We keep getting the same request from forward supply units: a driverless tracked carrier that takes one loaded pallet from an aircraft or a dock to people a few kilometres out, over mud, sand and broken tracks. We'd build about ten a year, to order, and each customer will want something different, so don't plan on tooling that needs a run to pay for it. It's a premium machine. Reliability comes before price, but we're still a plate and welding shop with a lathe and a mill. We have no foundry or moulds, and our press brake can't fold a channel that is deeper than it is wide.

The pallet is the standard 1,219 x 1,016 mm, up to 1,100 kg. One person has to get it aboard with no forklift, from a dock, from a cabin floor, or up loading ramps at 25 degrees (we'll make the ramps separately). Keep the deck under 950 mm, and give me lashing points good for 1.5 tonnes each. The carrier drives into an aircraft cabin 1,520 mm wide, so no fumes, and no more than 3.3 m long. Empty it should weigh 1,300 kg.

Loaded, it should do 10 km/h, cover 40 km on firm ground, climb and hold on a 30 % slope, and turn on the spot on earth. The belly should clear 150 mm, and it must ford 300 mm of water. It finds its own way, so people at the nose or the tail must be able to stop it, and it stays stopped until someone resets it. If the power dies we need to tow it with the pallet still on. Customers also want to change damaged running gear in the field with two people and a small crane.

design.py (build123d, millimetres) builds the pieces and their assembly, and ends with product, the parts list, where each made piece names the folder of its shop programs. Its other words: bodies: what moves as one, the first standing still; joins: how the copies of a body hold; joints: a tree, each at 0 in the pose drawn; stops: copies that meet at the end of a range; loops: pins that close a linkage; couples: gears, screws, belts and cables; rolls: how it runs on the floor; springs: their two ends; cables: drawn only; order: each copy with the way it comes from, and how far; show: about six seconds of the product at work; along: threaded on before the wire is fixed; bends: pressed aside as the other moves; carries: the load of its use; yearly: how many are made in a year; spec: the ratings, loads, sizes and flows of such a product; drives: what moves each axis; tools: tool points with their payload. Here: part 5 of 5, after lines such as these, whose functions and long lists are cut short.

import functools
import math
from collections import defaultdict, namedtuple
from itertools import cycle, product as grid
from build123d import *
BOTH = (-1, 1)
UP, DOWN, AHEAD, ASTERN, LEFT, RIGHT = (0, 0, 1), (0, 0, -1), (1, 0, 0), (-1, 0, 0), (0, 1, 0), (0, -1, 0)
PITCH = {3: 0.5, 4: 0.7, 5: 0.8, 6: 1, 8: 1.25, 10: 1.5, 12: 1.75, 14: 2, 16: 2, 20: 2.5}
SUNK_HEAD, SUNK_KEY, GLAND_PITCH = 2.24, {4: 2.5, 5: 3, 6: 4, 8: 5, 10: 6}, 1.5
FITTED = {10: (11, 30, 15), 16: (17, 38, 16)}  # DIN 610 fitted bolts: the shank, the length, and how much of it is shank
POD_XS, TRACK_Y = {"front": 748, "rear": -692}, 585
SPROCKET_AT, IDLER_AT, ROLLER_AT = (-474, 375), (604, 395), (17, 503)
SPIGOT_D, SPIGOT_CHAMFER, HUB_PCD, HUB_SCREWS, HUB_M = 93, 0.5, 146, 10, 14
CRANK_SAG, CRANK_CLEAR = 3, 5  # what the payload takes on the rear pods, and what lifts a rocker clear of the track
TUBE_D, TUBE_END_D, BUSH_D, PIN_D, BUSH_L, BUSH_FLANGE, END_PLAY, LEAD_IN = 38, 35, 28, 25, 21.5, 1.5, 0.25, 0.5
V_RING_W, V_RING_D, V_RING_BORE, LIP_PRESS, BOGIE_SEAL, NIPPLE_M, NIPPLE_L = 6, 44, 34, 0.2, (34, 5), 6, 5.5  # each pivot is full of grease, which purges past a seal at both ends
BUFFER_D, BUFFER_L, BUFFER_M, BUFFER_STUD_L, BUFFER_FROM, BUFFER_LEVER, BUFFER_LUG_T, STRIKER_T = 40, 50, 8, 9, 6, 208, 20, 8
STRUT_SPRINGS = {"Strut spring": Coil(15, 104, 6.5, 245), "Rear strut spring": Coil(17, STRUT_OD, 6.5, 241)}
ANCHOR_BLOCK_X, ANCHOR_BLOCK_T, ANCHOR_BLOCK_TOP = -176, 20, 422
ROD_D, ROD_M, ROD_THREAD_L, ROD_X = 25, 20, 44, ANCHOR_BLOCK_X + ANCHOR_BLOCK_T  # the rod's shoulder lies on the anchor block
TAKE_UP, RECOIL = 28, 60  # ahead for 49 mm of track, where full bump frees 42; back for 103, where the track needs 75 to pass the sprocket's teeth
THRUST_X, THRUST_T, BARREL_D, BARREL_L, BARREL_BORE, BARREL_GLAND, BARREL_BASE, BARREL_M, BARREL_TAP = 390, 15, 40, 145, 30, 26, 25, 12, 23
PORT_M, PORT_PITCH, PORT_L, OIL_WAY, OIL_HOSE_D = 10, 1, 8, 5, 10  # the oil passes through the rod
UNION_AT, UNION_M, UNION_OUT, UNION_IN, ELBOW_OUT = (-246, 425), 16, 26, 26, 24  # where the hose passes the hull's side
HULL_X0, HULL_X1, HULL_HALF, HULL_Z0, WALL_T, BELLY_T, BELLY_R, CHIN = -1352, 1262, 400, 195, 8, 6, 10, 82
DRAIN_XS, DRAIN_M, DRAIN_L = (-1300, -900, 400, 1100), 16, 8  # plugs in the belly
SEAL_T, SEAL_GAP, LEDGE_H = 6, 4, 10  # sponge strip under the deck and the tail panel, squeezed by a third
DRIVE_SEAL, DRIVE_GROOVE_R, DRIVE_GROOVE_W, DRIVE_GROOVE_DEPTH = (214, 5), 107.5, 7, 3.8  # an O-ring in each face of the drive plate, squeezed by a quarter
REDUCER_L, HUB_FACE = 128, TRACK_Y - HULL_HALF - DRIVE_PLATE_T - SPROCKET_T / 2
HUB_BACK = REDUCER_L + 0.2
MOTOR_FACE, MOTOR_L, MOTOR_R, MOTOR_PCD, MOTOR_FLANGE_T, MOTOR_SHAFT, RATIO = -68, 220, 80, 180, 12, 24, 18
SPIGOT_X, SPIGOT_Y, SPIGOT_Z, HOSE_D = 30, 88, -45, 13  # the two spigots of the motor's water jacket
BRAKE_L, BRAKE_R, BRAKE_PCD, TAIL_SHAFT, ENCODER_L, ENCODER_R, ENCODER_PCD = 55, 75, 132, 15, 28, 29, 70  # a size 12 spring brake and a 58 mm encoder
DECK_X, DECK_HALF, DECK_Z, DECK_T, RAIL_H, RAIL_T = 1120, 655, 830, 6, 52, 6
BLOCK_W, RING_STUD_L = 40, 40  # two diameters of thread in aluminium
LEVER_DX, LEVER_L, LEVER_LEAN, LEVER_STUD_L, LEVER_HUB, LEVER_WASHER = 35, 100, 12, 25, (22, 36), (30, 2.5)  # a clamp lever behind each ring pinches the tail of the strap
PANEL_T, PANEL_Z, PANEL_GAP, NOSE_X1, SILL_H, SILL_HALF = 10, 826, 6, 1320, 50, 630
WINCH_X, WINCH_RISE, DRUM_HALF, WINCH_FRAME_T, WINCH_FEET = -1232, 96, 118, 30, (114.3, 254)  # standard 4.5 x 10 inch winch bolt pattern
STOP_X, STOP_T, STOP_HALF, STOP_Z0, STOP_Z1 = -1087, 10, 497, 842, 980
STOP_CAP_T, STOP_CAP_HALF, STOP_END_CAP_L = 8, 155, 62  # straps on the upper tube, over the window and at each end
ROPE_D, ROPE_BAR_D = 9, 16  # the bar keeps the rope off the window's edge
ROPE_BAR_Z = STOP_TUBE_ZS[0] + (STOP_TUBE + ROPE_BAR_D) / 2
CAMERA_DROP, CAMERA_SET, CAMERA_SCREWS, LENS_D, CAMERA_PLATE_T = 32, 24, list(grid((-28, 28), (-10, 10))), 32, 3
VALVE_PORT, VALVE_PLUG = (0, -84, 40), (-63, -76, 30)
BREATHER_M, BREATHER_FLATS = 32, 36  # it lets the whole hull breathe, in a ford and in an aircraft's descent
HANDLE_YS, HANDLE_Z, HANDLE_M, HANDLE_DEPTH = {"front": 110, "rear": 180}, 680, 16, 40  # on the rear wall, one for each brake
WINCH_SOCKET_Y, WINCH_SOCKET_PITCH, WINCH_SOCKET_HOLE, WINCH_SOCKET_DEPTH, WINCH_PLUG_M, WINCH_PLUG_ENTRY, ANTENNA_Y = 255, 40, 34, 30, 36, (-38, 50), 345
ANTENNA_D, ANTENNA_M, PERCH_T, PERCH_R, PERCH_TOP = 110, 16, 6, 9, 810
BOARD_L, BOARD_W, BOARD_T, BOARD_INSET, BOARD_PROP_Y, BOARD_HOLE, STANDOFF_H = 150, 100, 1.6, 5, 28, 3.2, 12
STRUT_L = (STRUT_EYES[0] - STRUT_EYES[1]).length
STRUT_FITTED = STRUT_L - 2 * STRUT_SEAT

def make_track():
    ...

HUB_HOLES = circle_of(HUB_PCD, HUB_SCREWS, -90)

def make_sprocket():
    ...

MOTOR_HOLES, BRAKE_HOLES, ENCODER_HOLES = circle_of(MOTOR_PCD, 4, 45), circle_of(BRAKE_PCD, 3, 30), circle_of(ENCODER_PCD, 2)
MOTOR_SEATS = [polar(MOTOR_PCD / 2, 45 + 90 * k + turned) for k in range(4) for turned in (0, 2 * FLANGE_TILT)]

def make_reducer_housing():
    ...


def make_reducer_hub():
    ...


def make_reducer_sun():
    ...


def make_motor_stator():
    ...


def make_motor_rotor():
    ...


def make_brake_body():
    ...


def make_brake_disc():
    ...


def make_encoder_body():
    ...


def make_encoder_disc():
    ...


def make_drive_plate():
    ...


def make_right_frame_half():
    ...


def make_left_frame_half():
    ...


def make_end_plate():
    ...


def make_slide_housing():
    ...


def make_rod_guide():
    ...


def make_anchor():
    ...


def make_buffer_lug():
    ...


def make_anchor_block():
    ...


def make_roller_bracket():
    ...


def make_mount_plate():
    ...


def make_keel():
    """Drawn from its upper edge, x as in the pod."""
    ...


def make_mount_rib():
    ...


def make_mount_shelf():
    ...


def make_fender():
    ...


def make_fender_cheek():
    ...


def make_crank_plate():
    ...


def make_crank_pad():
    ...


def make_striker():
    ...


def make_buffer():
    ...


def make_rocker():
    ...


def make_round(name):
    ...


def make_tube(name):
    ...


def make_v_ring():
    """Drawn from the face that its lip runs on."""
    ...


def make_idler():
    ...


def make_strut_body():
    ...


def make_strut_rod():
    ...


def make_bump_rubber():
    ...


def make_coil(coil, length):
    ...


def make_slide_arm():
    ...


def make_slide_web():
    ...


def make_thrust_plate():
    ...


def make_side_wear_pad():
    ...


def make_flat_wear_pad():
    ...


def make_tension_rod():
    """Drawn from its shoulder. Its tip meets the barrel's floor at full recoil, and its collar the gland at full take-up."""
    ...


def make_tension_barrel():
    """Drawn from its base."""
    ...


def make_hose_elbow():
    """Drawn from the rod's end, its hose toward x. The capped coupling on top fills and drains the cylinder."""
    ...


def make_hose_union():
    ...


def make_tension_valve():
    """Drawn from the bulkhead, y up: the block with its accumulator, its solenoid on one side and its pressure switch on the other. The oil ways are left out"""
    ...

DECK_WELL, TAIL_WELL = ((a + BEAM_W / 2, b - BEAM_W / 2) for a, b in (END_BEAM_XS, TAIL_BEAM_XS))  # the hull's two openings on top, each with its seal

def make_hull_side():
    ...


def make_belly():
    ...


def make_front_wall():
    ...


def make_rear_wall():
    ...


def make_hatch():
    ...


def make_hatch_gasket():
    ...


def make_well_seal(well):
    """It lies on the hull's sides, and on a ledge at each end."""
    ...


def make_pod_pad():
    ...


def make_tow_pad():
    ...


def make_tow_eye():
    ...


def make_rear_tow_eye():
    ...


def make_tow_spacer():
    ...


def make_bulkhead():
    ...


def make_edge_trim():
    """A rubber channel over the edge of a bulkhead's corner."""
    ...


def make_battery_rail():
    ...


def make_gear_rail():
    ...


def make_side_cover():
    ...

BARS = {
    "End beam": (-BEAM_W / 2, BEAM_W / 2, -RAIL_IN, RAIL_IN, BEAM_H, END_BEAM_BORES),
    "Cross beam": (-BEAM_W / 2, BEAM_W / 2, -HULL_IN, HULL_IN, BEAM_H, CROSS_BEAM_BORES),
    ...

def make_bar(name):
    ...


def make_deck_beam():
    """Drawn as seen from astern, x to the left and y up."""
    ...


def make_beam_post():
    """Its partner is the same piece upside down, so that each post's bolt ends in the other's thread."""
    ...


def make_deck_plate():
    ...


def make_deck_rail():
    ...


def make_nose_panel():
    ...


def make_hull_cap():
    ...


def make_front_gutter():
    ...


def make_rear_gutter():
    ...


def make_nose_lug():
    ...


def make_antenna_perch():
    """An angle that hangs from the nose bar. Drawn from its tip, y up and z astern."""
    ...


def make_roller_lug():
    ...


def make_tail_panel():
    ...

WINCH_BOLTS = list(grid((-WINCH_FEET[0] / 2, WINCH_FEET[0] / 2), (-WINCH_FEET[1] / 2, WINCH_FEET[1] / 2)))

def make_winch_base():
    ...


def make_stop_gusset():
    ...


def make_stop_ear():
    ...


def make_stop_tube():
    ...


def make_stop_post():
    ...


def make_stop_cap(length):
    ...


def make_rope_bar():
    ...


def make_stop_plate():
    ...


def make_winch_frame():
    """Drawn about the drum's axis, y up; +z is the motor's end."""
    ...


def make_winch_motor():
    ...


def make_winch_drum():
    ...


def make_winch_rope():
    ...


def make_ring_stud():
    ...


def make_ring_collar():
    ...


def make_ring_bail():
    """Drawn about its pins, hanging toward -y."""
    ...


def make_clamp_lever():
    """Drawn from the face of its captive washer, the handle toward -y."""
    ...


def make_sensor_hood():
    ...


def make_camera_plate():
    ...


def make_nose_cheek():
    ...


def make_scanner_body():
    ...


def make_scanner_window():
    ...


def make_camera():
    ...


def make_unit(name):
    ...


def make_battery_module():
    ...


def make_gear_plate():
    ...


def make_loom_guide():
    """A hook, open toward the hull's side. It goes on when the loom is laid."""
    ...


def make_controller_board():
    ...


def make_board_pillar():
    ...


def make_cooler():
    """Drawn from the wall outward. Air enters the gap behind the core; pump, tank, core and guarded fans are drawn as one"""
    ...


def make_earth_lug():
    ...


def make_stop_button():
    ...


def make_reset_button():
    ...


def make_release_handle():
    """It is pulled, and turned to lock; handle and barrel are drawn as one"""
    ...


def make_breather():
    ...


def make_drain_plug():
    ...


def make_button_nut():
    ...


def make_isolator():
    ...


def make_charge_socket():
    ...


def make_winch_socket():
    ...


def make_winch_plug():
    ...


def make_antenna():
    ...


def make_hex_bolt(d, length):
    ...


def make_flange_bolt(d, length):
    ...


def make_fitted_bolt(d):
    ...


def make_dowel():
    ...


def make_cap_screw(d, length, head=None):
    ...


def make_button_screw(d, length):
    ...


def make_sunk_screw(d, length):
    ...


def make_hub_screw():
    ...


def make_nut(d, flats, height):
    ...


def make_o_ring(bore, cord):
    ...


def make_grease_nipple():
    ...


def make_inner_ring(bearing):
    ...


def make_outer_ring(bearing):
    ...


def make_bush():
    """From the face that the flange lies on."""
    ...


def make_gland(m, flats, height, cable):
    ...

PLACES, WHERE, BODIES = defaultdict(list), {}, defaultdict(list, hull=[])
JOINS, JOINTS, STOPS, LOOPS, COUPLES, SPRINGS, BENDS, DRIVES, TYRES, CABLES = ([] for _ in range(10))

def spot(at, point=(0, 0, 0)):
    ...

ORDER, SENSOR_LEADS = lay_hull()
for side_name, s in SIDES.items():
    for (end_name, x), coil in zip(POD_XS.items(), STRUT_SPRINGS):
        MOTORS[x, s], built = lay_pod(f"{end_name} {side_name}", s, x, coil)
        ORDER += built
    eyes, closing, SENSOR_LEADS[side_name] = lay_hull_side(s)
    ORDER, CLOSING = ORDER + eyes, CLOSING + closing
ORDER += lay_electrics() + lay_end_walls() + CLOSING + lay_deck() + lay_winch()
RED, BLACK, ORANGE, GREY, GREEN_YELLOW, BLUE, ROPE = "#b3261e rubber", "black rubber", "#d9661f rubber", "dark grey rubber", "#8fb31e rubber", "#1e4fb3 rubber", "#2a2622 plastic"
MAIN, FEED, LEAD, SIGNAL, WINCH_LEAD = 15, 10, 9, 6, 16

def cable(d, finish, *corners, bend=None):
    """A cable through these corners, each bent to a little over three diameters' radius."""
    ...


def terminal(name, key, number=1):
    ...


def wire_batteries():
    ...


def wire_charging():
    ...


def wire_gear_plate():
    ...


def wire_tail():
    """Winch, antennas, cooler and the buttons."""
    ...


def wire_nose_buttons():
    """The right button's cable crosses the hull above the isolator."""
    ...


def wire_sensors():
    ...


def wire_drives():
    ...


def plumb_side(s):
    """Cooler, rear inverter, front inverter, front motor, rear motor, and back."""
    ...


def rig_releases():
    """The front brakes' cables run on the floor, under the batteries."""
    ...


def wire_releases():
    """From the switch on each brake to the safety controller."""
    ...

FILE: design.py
def plumb_tensioners():
    """Cylinder, union and valve; the valve's lead goes to the inverter behind it, through the bulkhead's window."""
    for n, (x, s) in enumerate(grid(POD_XS.values(), BOTH), 1):
        valve, (at_x, z), lead = WHERE[f"Tension valve-{n}"], (x + UNION_AT[0], UNION_AT[1]), terminal("Inverter", "valve", n)
        elbow, union, port, socket = TRACK_Y - ELBOW_OUT, HULL_HALF + UNION_OUT, spot(valve, VALVE_PORT), spot(valve, VALVE_PLUG)
        cable(OIL_HOSE_D, BLACK, *[(at_x, s * y, height) for y, height in ((elbow, IDLER_AT[1]), (elbow - 30, IDLER_AT[1]), (union + 30, z), (union, z))])
        cable(OIL_HOSE_D, BLACK, (at_x, s * (HULL_HALF - UNION_IN), z), (*port[:2], z), port)
        cable(SIGNAL, GREY, socket, (*socket[:2], 480), (lead[0] - 40, socket[1], 480), (lead[0] - 40, *lead[1:]), lead)


def splice_rope():
    """The winch rope is wound in up to its eye, which lies on the rope bar in the stop's window."""
    z, throat, tip = ROPE_BAR_Z + (ROPE_BAR_D + ROPE_D) / 2 + 0.5, WINCH_X + 58, STOP_X + 4
    cable(ROPE_D, ROPE, (throat, -5, z), (tip, -54, z), (tip, 54, z), (throat, 5, z))


wire_tail()
wire_sensors()
wire_drives()
wire_batteries()
wire_charging()
wire_gear_plate()
for s in BOTH:
    plumb_side(s)
rig_releases()
wire_releases()
wire_nose_buttons()
plumb_tensioners()
splice_rope()


def placed(name, piece):
    return [at * piece for at in PLACES[name]]


if __name__ == "__main__":
    assembly = Compound(children=[
        *placed("Belly", make_belly()),  # Belly
        *placed("Front wall", make_front_wall()),  # Front wall
        *placed("Rear wall", make_rear_wall()),  # Rear wall
        *placed("Bulkhead", make_bulkhead()),  # Bulkhead
        *placed("Hull side", make_hull_side()),  # Hull side
        *placed("Pod pad", make_pod_pad()),  # Pod pad
        *placed("Battery rail", make_battery_rail()),  # Battery rail
        *placed("Gear rail", make_gear_rail()),  # Gear rail
        *placed("Deck beam", make_deck_beam()),  # Deck beam
        *placed("Beam post", make_beam_post()),  # Beam post
        *placed("Skid", make_bar("Skid")),  # Skid
        *placed("Seal ledge", make_bar("Seal ledge")),  # Seal ledge
        *placed("End beam", make_bar("End beam")),  # End beam
        *placed("Cross beam", make_bar("Cross beam")),  # Cross beam
        *placed("Nose beam", make_bar("Nose beam")),  # Nose beam
        *placed("Tail beam", make_bar("Tail beam")),  # Tail beam
        *placed("Nose bar", make_bar("Nose bar")),  # Nose bar
        *placed("Nose stay", make_bar("Nose stay")),  # Nose stay
        *placed("Hull cap", make_hull_cap()),  # Hull cap
        *placed("Rear gutter", make_rear_gutter()),  # Rear gutter
        *placed("Front gutter", make_front_gutter()),  # Front gutter
        *placed("Nose cheek", make_nose_cheek()),  # Nose cheek
        *placed("Ring block", make_bar("Ring block")),  # Ring block
        *placed("Nose rib", make_bar("Nose rib")),  # Nose rib
        *placed("Button tab", make_bar("Button tab")),  # Button tab
        *placed("Tail rail", make_bar("Tail rail")),  # Tail rail
        *placed("Nose lug", make_nose_lug()),  # Nose lug
        *placed("Roller lug", make_roller_lug()),  # Roller lug
        *placed("Antenna perch", make_antenna_perch()),  # Antenna perch
        *placed("Dowel 16x40", make_dowel()),  # Dowel 16x40
        *placed("Drain plug", make_drain_plug()),  # Drain plug
        *placed("Sensor hood", make_sensor_hood()),  # Sensor hood
        *placed("Camera plate", make_camera_plate()),  # Camera plate
        *placed("Scanner body", make_scanner_body()),  # Scanner body
        *placed("Scanner window", make_scanner_window()),  # Scanner window
        *placed("Scanner screw", make_cap_screw(6.35, 9.5, (9.5, 4.76))),  # Scanner screw
        *placed("Camera", make_camera()),  # Camera
        *placed("Gland M12", make_gland(12, 15, 22, 6.2)),  # Gland M12
        *placed("Nose roller", make_round("Nose roller")),  # Nose roller
        *placed("Flanged bush", make_bush()),  # Flanged bush
        *placed("Nose pin", make_round("Nose pin")),  # Nose pin
        *placed("Drive plate", make_drive_plate()),  # Drive plate
        *placed("Drive seal", make_o_ring(*DRIVE_SEAL)),  # Drive seal
        *placed("Reducer housing", make_reducer_housing()),  # Reducer housing
        *placed("Reducer hub", make_reducer_hub()),  # Reducer hub
        *placed("Reducer sun", make_reducer_sun()),  # Reducer sun
        *placed("Motor stator", make_motor_stator()),  # Motor stator
        *placed("Motor rotor", make_motor_rotor()),  # Motor rotor
        *placed("Brake body", make_brake_body()),  # Brake body
        *placed("Brake disc", make_brake_disc()),  # Brake disc
        *placed("Encoder body", make_encoder_body()),  # Encoder body
        *placed("Encoder disc", make_encoder_disc()),  # Encoder disc
        *placed("Sprocket", make_sprocket()),  # Sprocket
        *placed("Hub screw", make_hub_screw()),  # Hub screw
        *placed("Right frame half", make_right_frame_half()),  # Right frame half
        *placed("Left frame half", make_left_frame_half()),  # Left frame half
        *placed("Slide housing", make_slide_housing()),  # Slide housing
        *placed("Anchor", make_anchor()),  # Anchor
        *placed("Roller bracket", make_roller_bracket()),  # Roller bracket
        *placed("Anchor block", make_anchor_block()),  # Anchor block
        *placed("Buffer lug", make_buffer_lug()),  # Buffer lug
        *placed("Buffer", make_buffer()),  # Buffer
        *placed("Mount plate", make_mount_plate()),  # Mount plate
        *placed("Mount rib", make_mount_rib()),  # Mount rib
        *placed("Fender cheek", make_fender_cheek()),  # Fender cheek
        *placed("Mount shelf", make_mount_shelf()),  # Mount shelf
        *placed("Fender", make_fender()),  # Fender
        *placed("Keel", make_keel()),  # Keel
        *placed("End plate", make_end_plate()),  # End plate
        *placed("Rod guide", make_rod_guide()),  # Rod guide
        *placed("Pivot tube", make_tube("Pivot tube")),  # Pivot tube
        *placed("Bogie tube", make_tube("Bogie tube")),  # Bogie tube
        *placed("Crank plate", make_crank_plate()),  # Crank plate
        *placed("Crank pad", make_crank_pad()),  # Crank pad
        *placed("Striker", make_striker()),  # Striker
        *placed("V-ring", make_v_ring()),  # V-ring
        *placed("Bogie seal", make_o_ring(*BOGIE_SEAL)),  # Bogie seal
        *placed("Grease nipple", make_grease_nipple()),  # Grease nipple
        *placed("Pivot pin", make_round("Pivot pin")),  # Pivot pin
        *placed("Bogie pin", make_round("Bogie pin")),  # Bogie pin
        *placed("Stop bar", make_round("Stop bar")),  # Stop bar
        *placed("Rocker", make_rocker()),  # Rocker
        *placed("Road wheel", make_round("Road wheel")),  # Road wheel
        *placed("Wheel axle", make_round("Wheel axle")),  # Wheel axle
        *placed("Bearing 6205 outer ring", make_outer_ring("6205")),  # Bearing 6205 outer ring
        *placed("Bearing 6205 inner ring", make_inner_ring("6205")),  # Bearing 6205 inner ring
        *placed("Wheel spacer", make_round("Wheel spacer")),  # Wheel spacer
        *placed("Damper body", make_strut_body()),  # Damper body
        *placed("Damper rod", make_strut_rod()),  # Damper rod
        *placed("Bump rubber", make_bump_rubber()),  # Bump rubber
        *placed("Strut spring", make_coil(STRUT_SPRINGS["Strut spring"], STRUT_FITTED)),  # Strut spring
        *placed("Rear strut spring", make_coil(STRUT_SPRINGS["Rear strut spring"], STRUT_FITTED)),  # Rear strut spring
        *placed("Eye sleeve", make_round("Eye sleeve")),  # Eye sleeve
        *placed("Eye pin", make_round("Eye pin")),  # Eye pin
        *placed("Slide arm", make_slide_arm()),  # Slide arm
        *placed("Slide web", make_slide_web()),  # Slide web
        *placed("Thrust plate", make_thrust_plate()),  # Thrust plate
        *placed("Side wear pad", make_side_wear_pad()),  # Side wear pad
        *placed("Flat wear pad", make_flat_wear_pad()),  # Flat wear pad
        *placed("Tension rod", make_tension_rod()),  # Tension rod
        *placed("Tension barrel", make_tension_barrel()),  # Tension barrel
        *placed("Nut M20", make_nut(ROD_M, 30, 18)),  # Nut M20
        *placed("Hose elbow", make_hose_elbow()),  # Hose elbow
        *placed("Hose union", make_hose_union()),  # Hose union
        *placed("Tension valve", make_tension_valve()),  # Tension valve
        *placed("Idler", make_idler()),  # Idler
        *placed("Idler axle", make_round("Idler axle")),  # Idler axle
        *placed("Idler spacer", make_round("Idler spacer")),  # Idler spacer
        *placed("Bearing 6305 outer ring", make_outer_ring("6305")),  # Bearing 6305 outer ring
        *placed("Bearing 6305 inner ring", make_inner_ring("6305")),  # Bearing 6305 inner ring
        *placed("Top roller", make_round("Top roller")),  # Top roller
        *placed("Roller axle", make_round("Roller axle")),  # Roller axle
        *placed("Bearing 6003 outer ring", make_outer_ring("6003")),  # Bearing 6003 outer ring
        *placed("Bearing 6003 inner ring", make_inner_ring("6003")),  # Bearing 6003 inner ring
        *placed("Roller spacer", make_round("Roller spacer")),  # Roller spacer
        *placed("Track", make_track()),  # Track
        *placed("Tow pad", make_tow_pad()),  # Tow pad
        *placed("Tow eye", make_tow_eye()),  # Tow eye
        *placed("Tow spacer", make_tow_spacer()),  # Tow spacer
        *placed("Rear tow eye", make_rear_tow_eye()),  # Rear tow eye
        *placed("Side cover", make_side_cover()),  # Side cover
        *placed("Hatch", make_hatch()),  # Hatch
        *placed("Hatch gasket", make_hatch_gasket()),  # Hatch gasket
        *placed("Release handle", make_release_handle()),  # Release handle
        *placed("Breather", make_breather()),  # Breather
        *placed("Cooler", make_cooler()),  # Cooler
        *placed("Gland M20", make_gland(20, 24, 28, HOSE_D + 0.2)),  # Gland M20
        *placed("Reset button", make_reset_button()),  # Reset button
        *placed("Stop button", make_stop_button()),  # Stop button
        *placed("Button nut", make_button_nut()),  # Button nut
        *placed("Isolator", make_isolator()),  # Isolator
        *placed("Charge socket", make_charge_socket()),  # Charge socket
        *placed("Inverter", make_unit("Inverter")),  # Inverter
        *placed("Main fuse", make_unit("Main fuse")),  # Main fuse
        *placed("Earth lug", make_earth_lug()),  # Earth lug
        *placed("Battery module", make_battery_module()),  # Battery module
        *placed("Loom guide", make_loom_guide()),  # Loom guide
        *placed("Edge trim", make_edge_trim()),  # Edge trim
        *placed("Gear plate", make_gear_plate()),  # Gear plate
        *placed("Control fuse", make_unit("Control fuse")),  # Control fuse
        *placed("Contactor", make_unit("Contactor")),  # Contactor
        *placed("Charge contactor", make_unit("Charge contactor")),  # Charge contactor
        *placed("Charge fuse", make_unit("Charge fuse")),  # Charge fuse
        *placed("Insulation monitor", make_unit("Insulation monitor")),  # Insulation monitor
        *placed("Safety controller", make_unit("Safety controller")),  # Safety controller
        *placed("Fuse block", make_unit("Fuse block")),  # Fuse block
        *placed("Return bar", make_unit("Return bar")),  # Return bar
        *placed("Converter", make_unit("Converter")),  # Converter
        *placed("Computer", make_unit("Computer")),  # Computer
        *placed("Network switch", make_unit("Network switch")),  # Network switch
        *placed("Radio", make_unit("Radio")),  # Radio
        *placed("Board pillar", make_board_pillar()),  # Board pillar
        *placed("Controller board", make_controller_board()),  # Controller board
        *placed("Deck cleat", make_bar("Deck cleat")),  # Deck cleat
        *placed("Deck rail", make_deck_rail()),  # Deck rail
        *placed("Ring stud", make_ring_stud()),  # Ring stud
        *placed("Ring collar", make_ring_collar()),  # Ring collar
        *placed("Ring bail", make_ring_bail()),  # Ring bail
        *placed("Clamp lever", make_clamp_lever()),  # Clamp lever
        *placed("Deck seal", make_well_seal(DECK_WELL)),  # Deck seal
        *placed("Tail seal", make_well_seal(TAIL_WELL)),  # Tail seal
        *placed("Deck plate", make_deck_plate()),  # Deck plate
        *placed("Nose panel", make_nose_panel()),  # Nose panel
        *placed("Tail panel", make_tail_panel()),  # Tail panel
        *placed("Winch base", make_winch_base()),  # Winch base
        *placed("Stop gusset", make_stop_gusset()),  # Stop gusset
        *placed("Winch frame", make_winch_frame()),  # Winch frame
        *placed("Winch motor", make_winch_motor()),  # Winch motor
        *placed("Winch drum", make_winch_drum()),  # Winch drum
        *placed("Winch rope", make_winch_rope()),  # Winch rope
        *placed("Gland M16", make_gland(16, 19, 25, 9.2)),  # Gland M16
        *placed("Winch socket", make_winch_socket()),  # Winch socket
        *placed("Winch plug", make_winch_plug()),  # Winch plug
        *placed("Antenna", make_antenna()),  # Antenna
        *placed("Stop tube", make_stop_tube()),  # Stop tube
        *placed("Stop post", make_stop_post()),  # Stop post
        *placed("Stop cap", make_stop_cap(2 * STOP_CAP_HALF)),  # Stop cap
        *placed("Stop end cap", make_stop_cap(STOP_END_CAP_L)),  # Stop end cap

        *placed("Stop ear", make_stop_ear()),  # Stop ear
        *placed("Rope bar", make_rope_bar()),  # Rope bar
        *placed("Stop plate", make_stop_plate()),  # Stop plate
        *placed("Button screw M10x25", make_button_screw(10, 25)),  # Button screw M10x25
        *placed("Button screw M4x10", make_button_screw(4, 10)),  # Button screw M4x10
        *placed("Button screw M8x16", make_button_screw(8, 16)),  # Button screw M8x16
        *placed("Cap screw M3x8", make_cap_screw(3, 8)),  # Cap screw M3x8
        *placed("Cap screw M4x10", make_cap_screw(4, 10)),  # Cap screw M4x10
        *placed("Cap screw M5x14", make_cap_screw(5, 14)),  # Cap screw M5x14
        *placed("Cap screw M6x14", make_cap_screw(6, 14)),  # Cap screw M6x14
        *placed("Cap screw M6x65", make_cap_screw(6, 65)),  # Cap screw M6x65
        *placed("Cap screw M8x20", make_cap_screw(8, 20)),  # Cap screw M8x20
        *placed("Cap screw M8x30", make_cap_screw(8, 30)),  # Cap screw M8x30
        *placed("Hex bolt M10x25", make_hex_bolt(10, 25)),  # Hex bolt M10x25
        *placed("Hex bolt M10x40", make_hex_bolt(10, 40)),  # Hex bolt M10x40
        *placed("Hex bolt M10x60", make_hex_bolt(10, 60)),  # Hex bolt M10x60
        *placed("Flange bolt M6x20", make_flange_bolt(6, 20)),  # Flange bolt M6x20
        *placed("Hex bolt M12x35", make_hex_bolt(12, 35)),  # Hex bolt M12x35
        *placed("Hex bolt M12x60", make_hex_bolt(12, 60)),  # Hex bolt M12x60
        *placed("Hex bolt M12x70", make_hex_bolt(12, 70)),  # Hex bolt M12x70
        *placed("Flange bolt M12x35", make_flange_bolt(12, 35)),  # Flange bolt M12x35
        *placed("Flange bolt M12x45", make_flange_bolt(12, 45)),  # Flange bolt M12x45
        *placed("Fitted bolt M10", make_fitted_bolt(10)),  # Fitted bolt M10
        *placed("Fitted bolt M16", make_fitted_bolt(16)),  # Fitted bolt M16
        *placed("Hex bolt M6x12", make_hex_bolt(6, 12)),  # Hex bolt M6x12
        *placed("Hex bolt M8x16", make_hex_bolt(8, 16)),  # Hex bolt M8x16
        *placed("Hex bolt M8x20", make_hex_bolt(8, 20)),  # Hex bolt M8x20
        *placed("Hex bolt M8x25", make_hex_bolt(8, 25)),  # Hex bolt M8x25
        *placed("Sunk screw M10x30", make_sunk_screw(10, 30)),  # Sunk screw M10x30
        *placed("Sunk screw M10x40", make_sunk_screw(10, 40)),  # Sunk screw M10x40
        *placed("Sunk screw M4x16", make_sunk_screw(4, 16)),  # Sunk screw M4x16
        *placed("Sunk screw M5x10", make_sunk_screw(5, 10)),  # Sunk screw M5x10
        *placed("Sunk screw M5x16", make_sunk_screw(5, 16)),  # Sunk screw M5x16
        *placed("Sunk screw M6x16", make_sunk_screw(6, 16)),  # Sunk screw M6x16
        *placed("Sealing screw", make_sunk_screw(8, 20)),  # Sealing screw
        *placed("Sunk screw M8x25", make_sunk_screw(8, 25)),  # Sunk screw M8x25
    ])

TAN, YELLOW = "#d6ab6c paint", "#d9992b paint"
PLATE, BAR, STEEL, ALLOY = "aluminium 5052-H32", "aluminium 6061-T6", "structural steel S355", "alloy steel 42CrMo4"
MADE = [
    (PLATE, TAN, ["Belly", "Hull side", "Front wall", "Rear wall", "Bulkhead", "Pod pad", "Tow pad", "Side cover", "Sensor hood", "Camera plate", "Nose cheek", "Nose lug", "Hull cap", "Deck plate", "Nose panel", "Tail panel", "Deck rail", "Stop plate",
                  "Drive plate", "Tow spacer", "Front gutter", "Rear gutter", "Roller lug", "Hatch", "Beam post", "Antenna perch", "Rod guide"]),
    (BAR, TAN, ["Battery rail", "Gear rail", "Deck beam", *BARS]),
    (PLATE, "aluminium", ["Gear plate"]),
    (STEEL, TAN, ["Right frame half", "Left frame half", "Slide housing", "Anchor", "Roller bracket"]),
    (STEEL, TAN, ["Mount plate", "Mount rib", "Mount shelf", "Keel", "Fender", "Fender cheek", "Anchor block", "Buffer lug", "End plate", "Crank plate", "Crank pad", "Striker", "Rocker", "Pivot tube", "Bogie tube",
                  "Slide arm", "Slide web", "Thrust plate", "Tow eye", "Rear tow eye", "Winch base", "Stop gusset", "Stop ear", "Stop tube", "Stop post", "Stop cap", "Stop end cap", "Rope bar"]),
    ("wear steel 450 HB", TAN, ["Sprocket"]),
    (ALLOY, "zinc steel", ["Wheel axle", "Idler axle", "Roller axle", "Stop bar"]),
    (ALLOY, "chrome", ["Pivot pin", "Bogie pin", "Eye pin", "Nose pin"]),
    ("steel C45", "zinc steel", ["Wheel spacer", "Idler spacer", "Roller spacer", "Eye sleeve", "Idler"]),
    ("aluminium 7075-T6", "aluminium", ["Road wheel"]),
    (BAR, "aluminium", ["Nose roller"]),
    (BAR, "black anodised aluminium", ["Top roller"]),
    ("acetal (POM)", "black plastic", ["Side wear pad", "Flat wear pad", "Loom guide"]),
    ("spring steel", "black paint", list(STRUT_SPRINGS)),
    ("rubber EPDM", "black rubber", ["Hatch gasket"]),
    ("FR4", "green", ["Controller board"]),
]
STANDARD = {"Hex bolt": "ISO4017", "Cap screw": "ISO4762", "Button screw": "ISO7380", "Sunk screw": "ISO10642", "Nut": "ISO4032", "Dowel": "ISO2338", "Gland": "GLAND"}


def bought(what, finish, material, grams, threads=()):
    return {"bought": what, "finish": finish, "material": material, "grams": grams, **({"threads": list(threads)} if threads else {})}


def threads(points, d, z0, z1, male=False, pitch=None):
    return [{"male": male, "d": d, "pitch": pitch or PITCH[d], "from": [*p, z0], "to": [*p, z1]} for p in points]


REDUCER = "two-stage planetary reducer wheel drive 18:1, 1000 Nm, taper roller output bearings, cassette seal"
MOTOR = "liquid-cooled permanent-magnet motor 96 V, 26 Nm rated, 42 Nm peak, 5 kW from 1840 to 4600 rpm, with winding thermistor"
BRAKE, ENCODER = "spring-applied disc brake 40 Nm, 24 V 40 W, with a release lever for a pull cable and a two-channel switch on it", "hollow-shaft sin/cos encoder 5 V"
DAMPER, RING = f"coil-over damper {STRUT_L:.0f} mm eye to eye, 75 mm stroke, with bump rubber", f"swivel hoist ring M16 x {RING_STUD_L}, 1900 kg"
WINCH, SCANNER = "winch: gear motor 96 V 1.5 kW, 200:1, 18 kN on the top layer, with controller, brake, drum and 15 m synthetic rope", "16-channel laser scanner 24 V 8 W"
STOP_BUTTON, ORIGIN = "emergency stop button 22 mm, IP67 before and behind the panel, latching, two NC contacts, 24 V", [(0, 0)]
CYLINDER, IDLER_BEARING = f"single-acting plunger cylinder {ROD_D} x {TAKE_UP + RECOIL}, 350 bar, fed through its chromed rod, with wiper", "sealed ball bearing 6305, 25 x 62 x 17, static rating 11.6 kN"
BOUGHT = {
    "Track": bought("rubber track belt 180 x 72 x 43, steel cords and forged links", "#2b2924 rubber", "rubber", 27000),
    "Reducer housing": bought(REDUCER, YELLOW, "cast iron", 19000, threads(MOTOR_SEATS, 8, MOTOR_FACE, MOTOR_FACE + 22)),
    "Reducer hub": bought(REDUCER, YELLOW, "steel", 8000, threads(HUB_HOLES, HUB_M, HUB_FACE, HUB_BACK)),
    "Reducer sun": bought(REDUCER, "steel", "steel", 900),
    "Motor stator": bought(MOTOR, "black paint", "aluminium", 14000, threads(BRAKE_HOLES, 6, -MOTOR_L, 14 - MOTOR_L)),
    "Motor rotor": bought(MOTOR, "steel", "steel", 7000),
    "Brake body": bought(BRAKE, "zinc steel", "steel", 4200, threads(ENCODER_HOLES, 4, BRAKE_L, BRAKE_L - 10)),
    "Brake disc": bought(BRAKE, "dark grey plastic", "steel", 300),
    "Encoder body": bought(ENCODER, "aluminium", "aluminium", 200),
    "Encoder disc": bought(ENCODER, "steel", "steel", 50),
    "Hub screw": bought("flanged socket screw M14x45, class 10.9", "blackened steel", "steel", 85, threads(ORIGIN, HUB_M, 0, -45, True)),
    "Damper body": bought(DAMPER, "black paint", "steel", 1350),
    "Damper rod": bought(DAMPER, "chrome", "steel", 950),
    "Bump rubber": bought(DAMPER, "black rubber", "foam", 30),
    "Flanged bush": bought(f"flanged composite plain bush {PIN_D} x {BUSH_D} x {BUSH_L}, acetal lined, with grease pockets", "bronze", "bronze", 25),
    **{f"Fitted bolt M{d}": bought(f"fitted bolt DIN 610 M{d} x {length}, class 8.8", "zinc steel", "steel", {10: 31, 16: 96}[d], threads(ORIGIN, d, -plain, -length, True)) for d, (_, length, plain) in FITTED.items()},
    "V-ring": bought(f"V-ring shaft seal VA-{TUBE_END_D}", "black rubber", "rubber NBR", 3),
    "Grease nipple": bought(f"grease nipple DIN 71412 A M{NIPPLE_M} x 1", "zinc steel", "steel", 3, threads(ORIGIN, NIPPLE_M, 0, -NIPPLE_L, True)),
    "Buffer": bought(f"polyurethane buffer {BUFFER_D} x {BUFFER_L} with an M{BUFFER_M} stud, 90 Shore A, 10 kN at 14 mm", "black rubber", "TPU", 95, threads(ORIGIN, BUFFER_M, 0, -BUFFER_STUD_L, True)),
    "Tension rod": bought(CYLINDER, "chrome", "steel", 1800, threads(ORIGIN, ROD_M, 3 * PITCH[ROD_M] - ANCHOR_BLOCK_T, -ROD_THREAD_L, True) + threads(ORIGIN, PORT_M, -ROD_THREAD_L, PORT_L + 3 - ROD_THREAD_L, pitch=PORT_PITCH)),
    "Tension barrel": bought(CYLINDER, "black paint", "steel", 800, threads(ORIGIN, BARREL_M, 0, -BARREL_TAP)),
    "Hose elbow": bought("swivel hose elbow M10 x 1, 400 bar, with a capped test coupling", "zinc steel", "steel", 100, threads(ORIGIN, PORT_M, 0, -PORT_L, True, PORT_PITCH)),
    "Hose union": bought("hose union M16 x 1.5, 400 bar, with a face seal", "zinc steel", "steel", 55, threads(ORIGIN, UNION_M, 0, -WALL_T, True, GLAND_PITCH)),
    "Tension valve": bought("valve block with check valve, relief valve 245 bar, normally shut solenoid valve 24 V 18 W, pressure switch and diaphragm accumulator 0.16 l, precharged to 42 bar", "black paint", "aluminium", 2100),
    "Sealing screw": bought("countersunk sealing screw M8 x 20, head to ISO 10642 with an O-ring under it", "zinc steel", "steel", 10, threads(ORIGIN, 8, -5, -20, True)),
    "Edge trim": bought(f"edge trim for {WALL_T} mm plate, 0.2 m", "black rubber", "rubber EPDM", 22),
    **{f"Flange bolt M{d}x{length}": bought(f"hexagon flange bolt DIN 6921 M{d} x {length}, class 8.8", "zinc steel", "steel", grams, threads(ORIGIN, d, 0, -length, True)) for d, length, grams in ((6, 20, 8), (12, 35, 51), (12, 45, 59))},
    "Clamp lever": bought(f"adjustable clamp lever M10 x {LEVER_STUD_L}, with captive washer", "black paint", "zinc", 160, threads(ORIGIN, 10, 0, -LEVER_STUD_L, True)),
    **{name: {"bought": f"ORING {bore}x{cord}", "finish": "black rubber", "material": "rubber NBR"} for name, (bore, cord) in (("Drive seal", DRIVE_SEAL), ("Bogie seal", BOGIE_SEAL))},
    "Deck seal": bought(f"self-adhesive closed-cell EPDM sponge strip {WALL_T} x {SEAL_T}, 5.9 m", "black rubber", "foam", 45),
    "Tail seal": bought(f"self-adhesive closed-cell EPDM sponge strip {WALL_T} x {SEAL_T}, 1.9 m", "black rubber", "foam", 15),
    "Drain plug": bought("taper socket plug DIN 906 M16 x 1.5", "zinc steel", "steel", 10, threads(ORIGIN, DRAIN_M, 0, -DRAIN_L, True, GLAND_PITCH)),
    "Breather": bought(f"membrane breather M{BREATHER_M} x 1.5, IP68, 16 l/min at 12 mbar", "black plastic", "PA6", 20, threads(ORIGIN, BREATHER_M, 0, -WALL_T, True, GLAND_PITCH)),
    "Gland M20": bought("cable gland M20 x 1.5", "nickel", "brass", 35, threads(ORIGIN, 20, 0, -8, True, GLAND_PITCH)),
    "Release handle": bought("turn-to-lock T-handle of a 6 mm pull cable, sealed, M16 x 1.5", "#c0281e plastic", "steel", 150, threads(ORIGIN, HANDLE_M, 0, -WALL_T, True, GLAND_PITCH)),
    **{f"Bearing {size} {ring} ring": {"bought": f"BEARING {size}"} for size in ("6205", "6003") for ring in ("inner", "outer")},
    **{f"Bearing 6305 {ring} ring": bought(IDLER_BEARING, "steel", "steel", grams) for ring, grams in (("inner", 70), ("outer", 160))},
    "Ring stud": bought(RING, TAN, "steel", 275, threads(ORIGIN, 16, 0, -RING_STUD_L, True)),
    "Ring collar": bought(RING, TAN, "steel", 270),
    "Ring bail": bought(RING, TAN, "steel", 600),
    "Winch frame": bought(WINCH, "#77766c paint", "aluminium", 15000, [{"male": False, "d": 10, "pitch": 1.5, "from": [x, -WINCH_RISE, z], "to": [x, 25 - WINCH_RISE, z]} for x, z in WINCH_BOLTS]),
    "Winch motor": bought(WINCH, "black paint", "steel", 6000),
    "Winch drum": bought(WINCH, "black paint", "steel", 5000),
    "Winch rope": bought(WINCH, ROPE, "HDPE", 1200),
    "Scanner body": bought(SCANNER, "aluminium", "aluminium", 780, threads(ORIGIN, 6.35, 0, 8, pitch=1.27)),
    "Scanner window": bought(SCANNER, "#0d2a33 plastic", "PC", 50),
    "Scanner screw": bought("socket cap screw 1/4-20 x 3/8", "stainless steel", "stainless steel", 5, threads(ORIGIN, 6.35, 0, -9.5, True, 1.27)),
    "Camera": bought("sealed Ethernet camera 24 V 3 W", "aluminium", "aluminium", 140, threads(CAMERA_SCREWS, 4, 0, -9)),
    "Antenna": bought("combined satellite and radio antenna, M16 stud, with foot seal", "black plastic", "ASA", 380, threads(ORIGIN, ANTENNA_M, 0, -PANEL_T, True, GLAND_PITCH)),
    "Winch socket": bought("flange socket with gasket, IP67, 150 V 2 x 60 A and six signal pins", "dark grey paint", "aluminium", 120, threads(ORIGIN, WINCH_PLUG_M, 26, 10, True, 2)),
    "Winch plug": bought("angled keyed plug with coupling nut, IP67, 150 V 2 x 60 A and six signal pins", "dark grey paint", "aluminium", 180, threads(ORIGIN, WINCH_PLUG_M, 12, 26, pitch=2)),
    "Battery module": bought("LiFePO4 battery module 25.6 V 280 Ah, with BMS protection and thermistors", "#27415f paint", "aluminium", 49000),
    "Inverter": bought("liquid-cooled motor controller 96 V, 200 A peak, CAN, two-channel safe torque off, 24 V outputs for brake and valve", "aluminium", "aluminium", 3600),
    "Main fuse": bought("fuse 150 V 400 A in holder", "black plastic", "PBT-GF30", 350),
    "Control fuse": bought("fuse 150 V 10 A in holder", "black plastic", "PBT-GF30", 80),
    "Contactor": bought("contactor 150 V 500 A with precharge, a mirror contact and taps on its battery side, coil 24 V 4 W", "black plastic", "PBT-GF30", 650),
    "Charge contactor": bought("two-pole contactor 150 V 80 A, coil 24 V 4 W", "black plastic", "PBT-GF30", 400),
    "Charge fuse": bought("fuse 150 V 50 A in holder", "black plastic", "PBT-GF30", 90),
    "Insulation monitor": bought("insulation monitor for floating 150 V DC, 24 V 2 W", "dark grey plastic", "PC", 150),
    "Safety controller": bought("safety controller 24 V 6 W, PL e: two-channel pulsed inputs, monitored reset, contactor feedback, four safe outputs, coded plugs", "#e0b400 plastic", "PC", 600),
    "Fuse block": bought("fused busbar 150 V: 4 x 125 A, 40 A", "#b3261e plastic", "PBT-GF30", 1100),
    "Return bar": bought("covered busbar 150 V 400 A", "black plastic", "PBT-GF30", 900),
    "Converter": bought("isolated DC-DC converter 96 V to 24 V 400 W", "aluminium", "aluminium", 1300),
    "Computer": bought("sealed autonomy computer 24 V 60 W, with inertial unit", "dark grey paint", "aluminium", 2200),
    "Network switch": bought("powered Ethernet switch 24 V 6 W, nine M12 ports", "dark grey paint", "aluminium", 700),
    "Radio": bought("radio modem with safety stop and satellite receiver 24 V 8 W, for two antennas", "dark grey paint", "aluminium", 350),
    "Cooler": bought("cooling unit 24 V 120 W: radiator 140 W/K, two sealed and guarded fans, pump and tank, for two loops of glycol", "black paint", "aluminium", 8500),
    "Earth lug": bought("ring lug 10 mm2, M6", "copper", "copper", 5),
    "Stop button": bought(STOP_BUTTON, "#c0281e plastic", "PA6", 70, threads(ORIGIN, 22, 0, -25, True, 1)),
    "Reset button": bought("push button 22 mm, IP67, one NO contact, 24 V", "#1e4fb3 plastic", "PA6", 50, threads(ORIGIN, 22, 0, -25, True, 1)),
    "Button nut": bought("ring nut M22 x 1", "black plastic", "PA6", 4, threads(ORIGIN, 22, 0, 7, pitch=1)),
    "Isolator": bought("battery isolator switch 150 V 400 A, IP67, with gasket", "#c0281e plastic", "PBT-GF30", 600),
    "Charge socket": bought("charge socket 150 V 50 A, IP67, with earth, pilot, CAN and 24 V pins, a plug switch, gasket and cap", "black plastic", "PA6", 250),
    "Board pillar": bought("hexagon pillar M3 x 12, male and female", "brass", "brass", 2, threads(ORIGIN, 3, 0, -6, True) + threads(ORIGIN, 3, STANDOFF_H, STANDOFF_H - 8)),
}


def driving(turns):
    return {"move": {drive["joint"]: 360 * turns for drive in DRIVES[:-1]}, "steady": True}


def flexing(pods="", **values):
    return {joint["name"]: values[kind] for joint in JOINTS if joint["name"].startswith(pods) and (kind := joint["name"].split()[-1]) in values}


product = {
    "name": "Tracked resupply carrier",
    "yearly": 10,
    "pieces": {**{name: {"folder": name.lower().replace(" ", "_").replace("-", "_"), "material": material, "finish": finish} for material, finish, names in MADE for name in names},
               **{name: {"bought": f"{STANDARD[kind]} {size}", "finish": "nickel" if kind == "Gland" else "zinc steel"} for name in PLACES for kind, _, size in [name.rpartition(" ")] if kind in STANDARD},
               **BOUGHT},
    "bodies": dict(BODIES),
    "joins": JOINS,  # welds are MIG fillets; every screw and gland is set in a threadlocker that also seals, which is not listed
    "joints": JOINTS,
    "stops": STOPS,
    "loops": LOOPS,
    "couples": COUPLES,
    "springs": SPRINGS,
    "bends": BENDS,
    "drives": DRIVES,
    "rolls": {"along": list(AHEAD), "wheels": TYRES, "driven_by": TYRES[0][0]},
    "cables": CABLES,
    "order": ORDER,
    "show": [{**driving(1), "seconds": 1.7},
             {"move": {"winch": 270, **flexing("rear", crank=CRANK_SAG, tension=7)}, "seconds": 1.4},
             {"move": flexing(crank=CRANK_CLEAR, rocker=5, tension=12), "seconds": 0.6},
             {"move": flexing(crank=0, rocker=0, tension=-35), "seconds": 0.5},
             {"move": flexing(tension=0), "seconds": 0.3},
             {**driving(0), "seconds": 1.7}],
    "tools": [{"on": "Deck plate-1", "at": [0, 0, DECK_Z], "payload_kg": 1100}],
    "carries": [{"on": ["Deck plate-1"], "newtons": 10800}],
    "spec": {"grams": 1300000, "volts": 102},
}
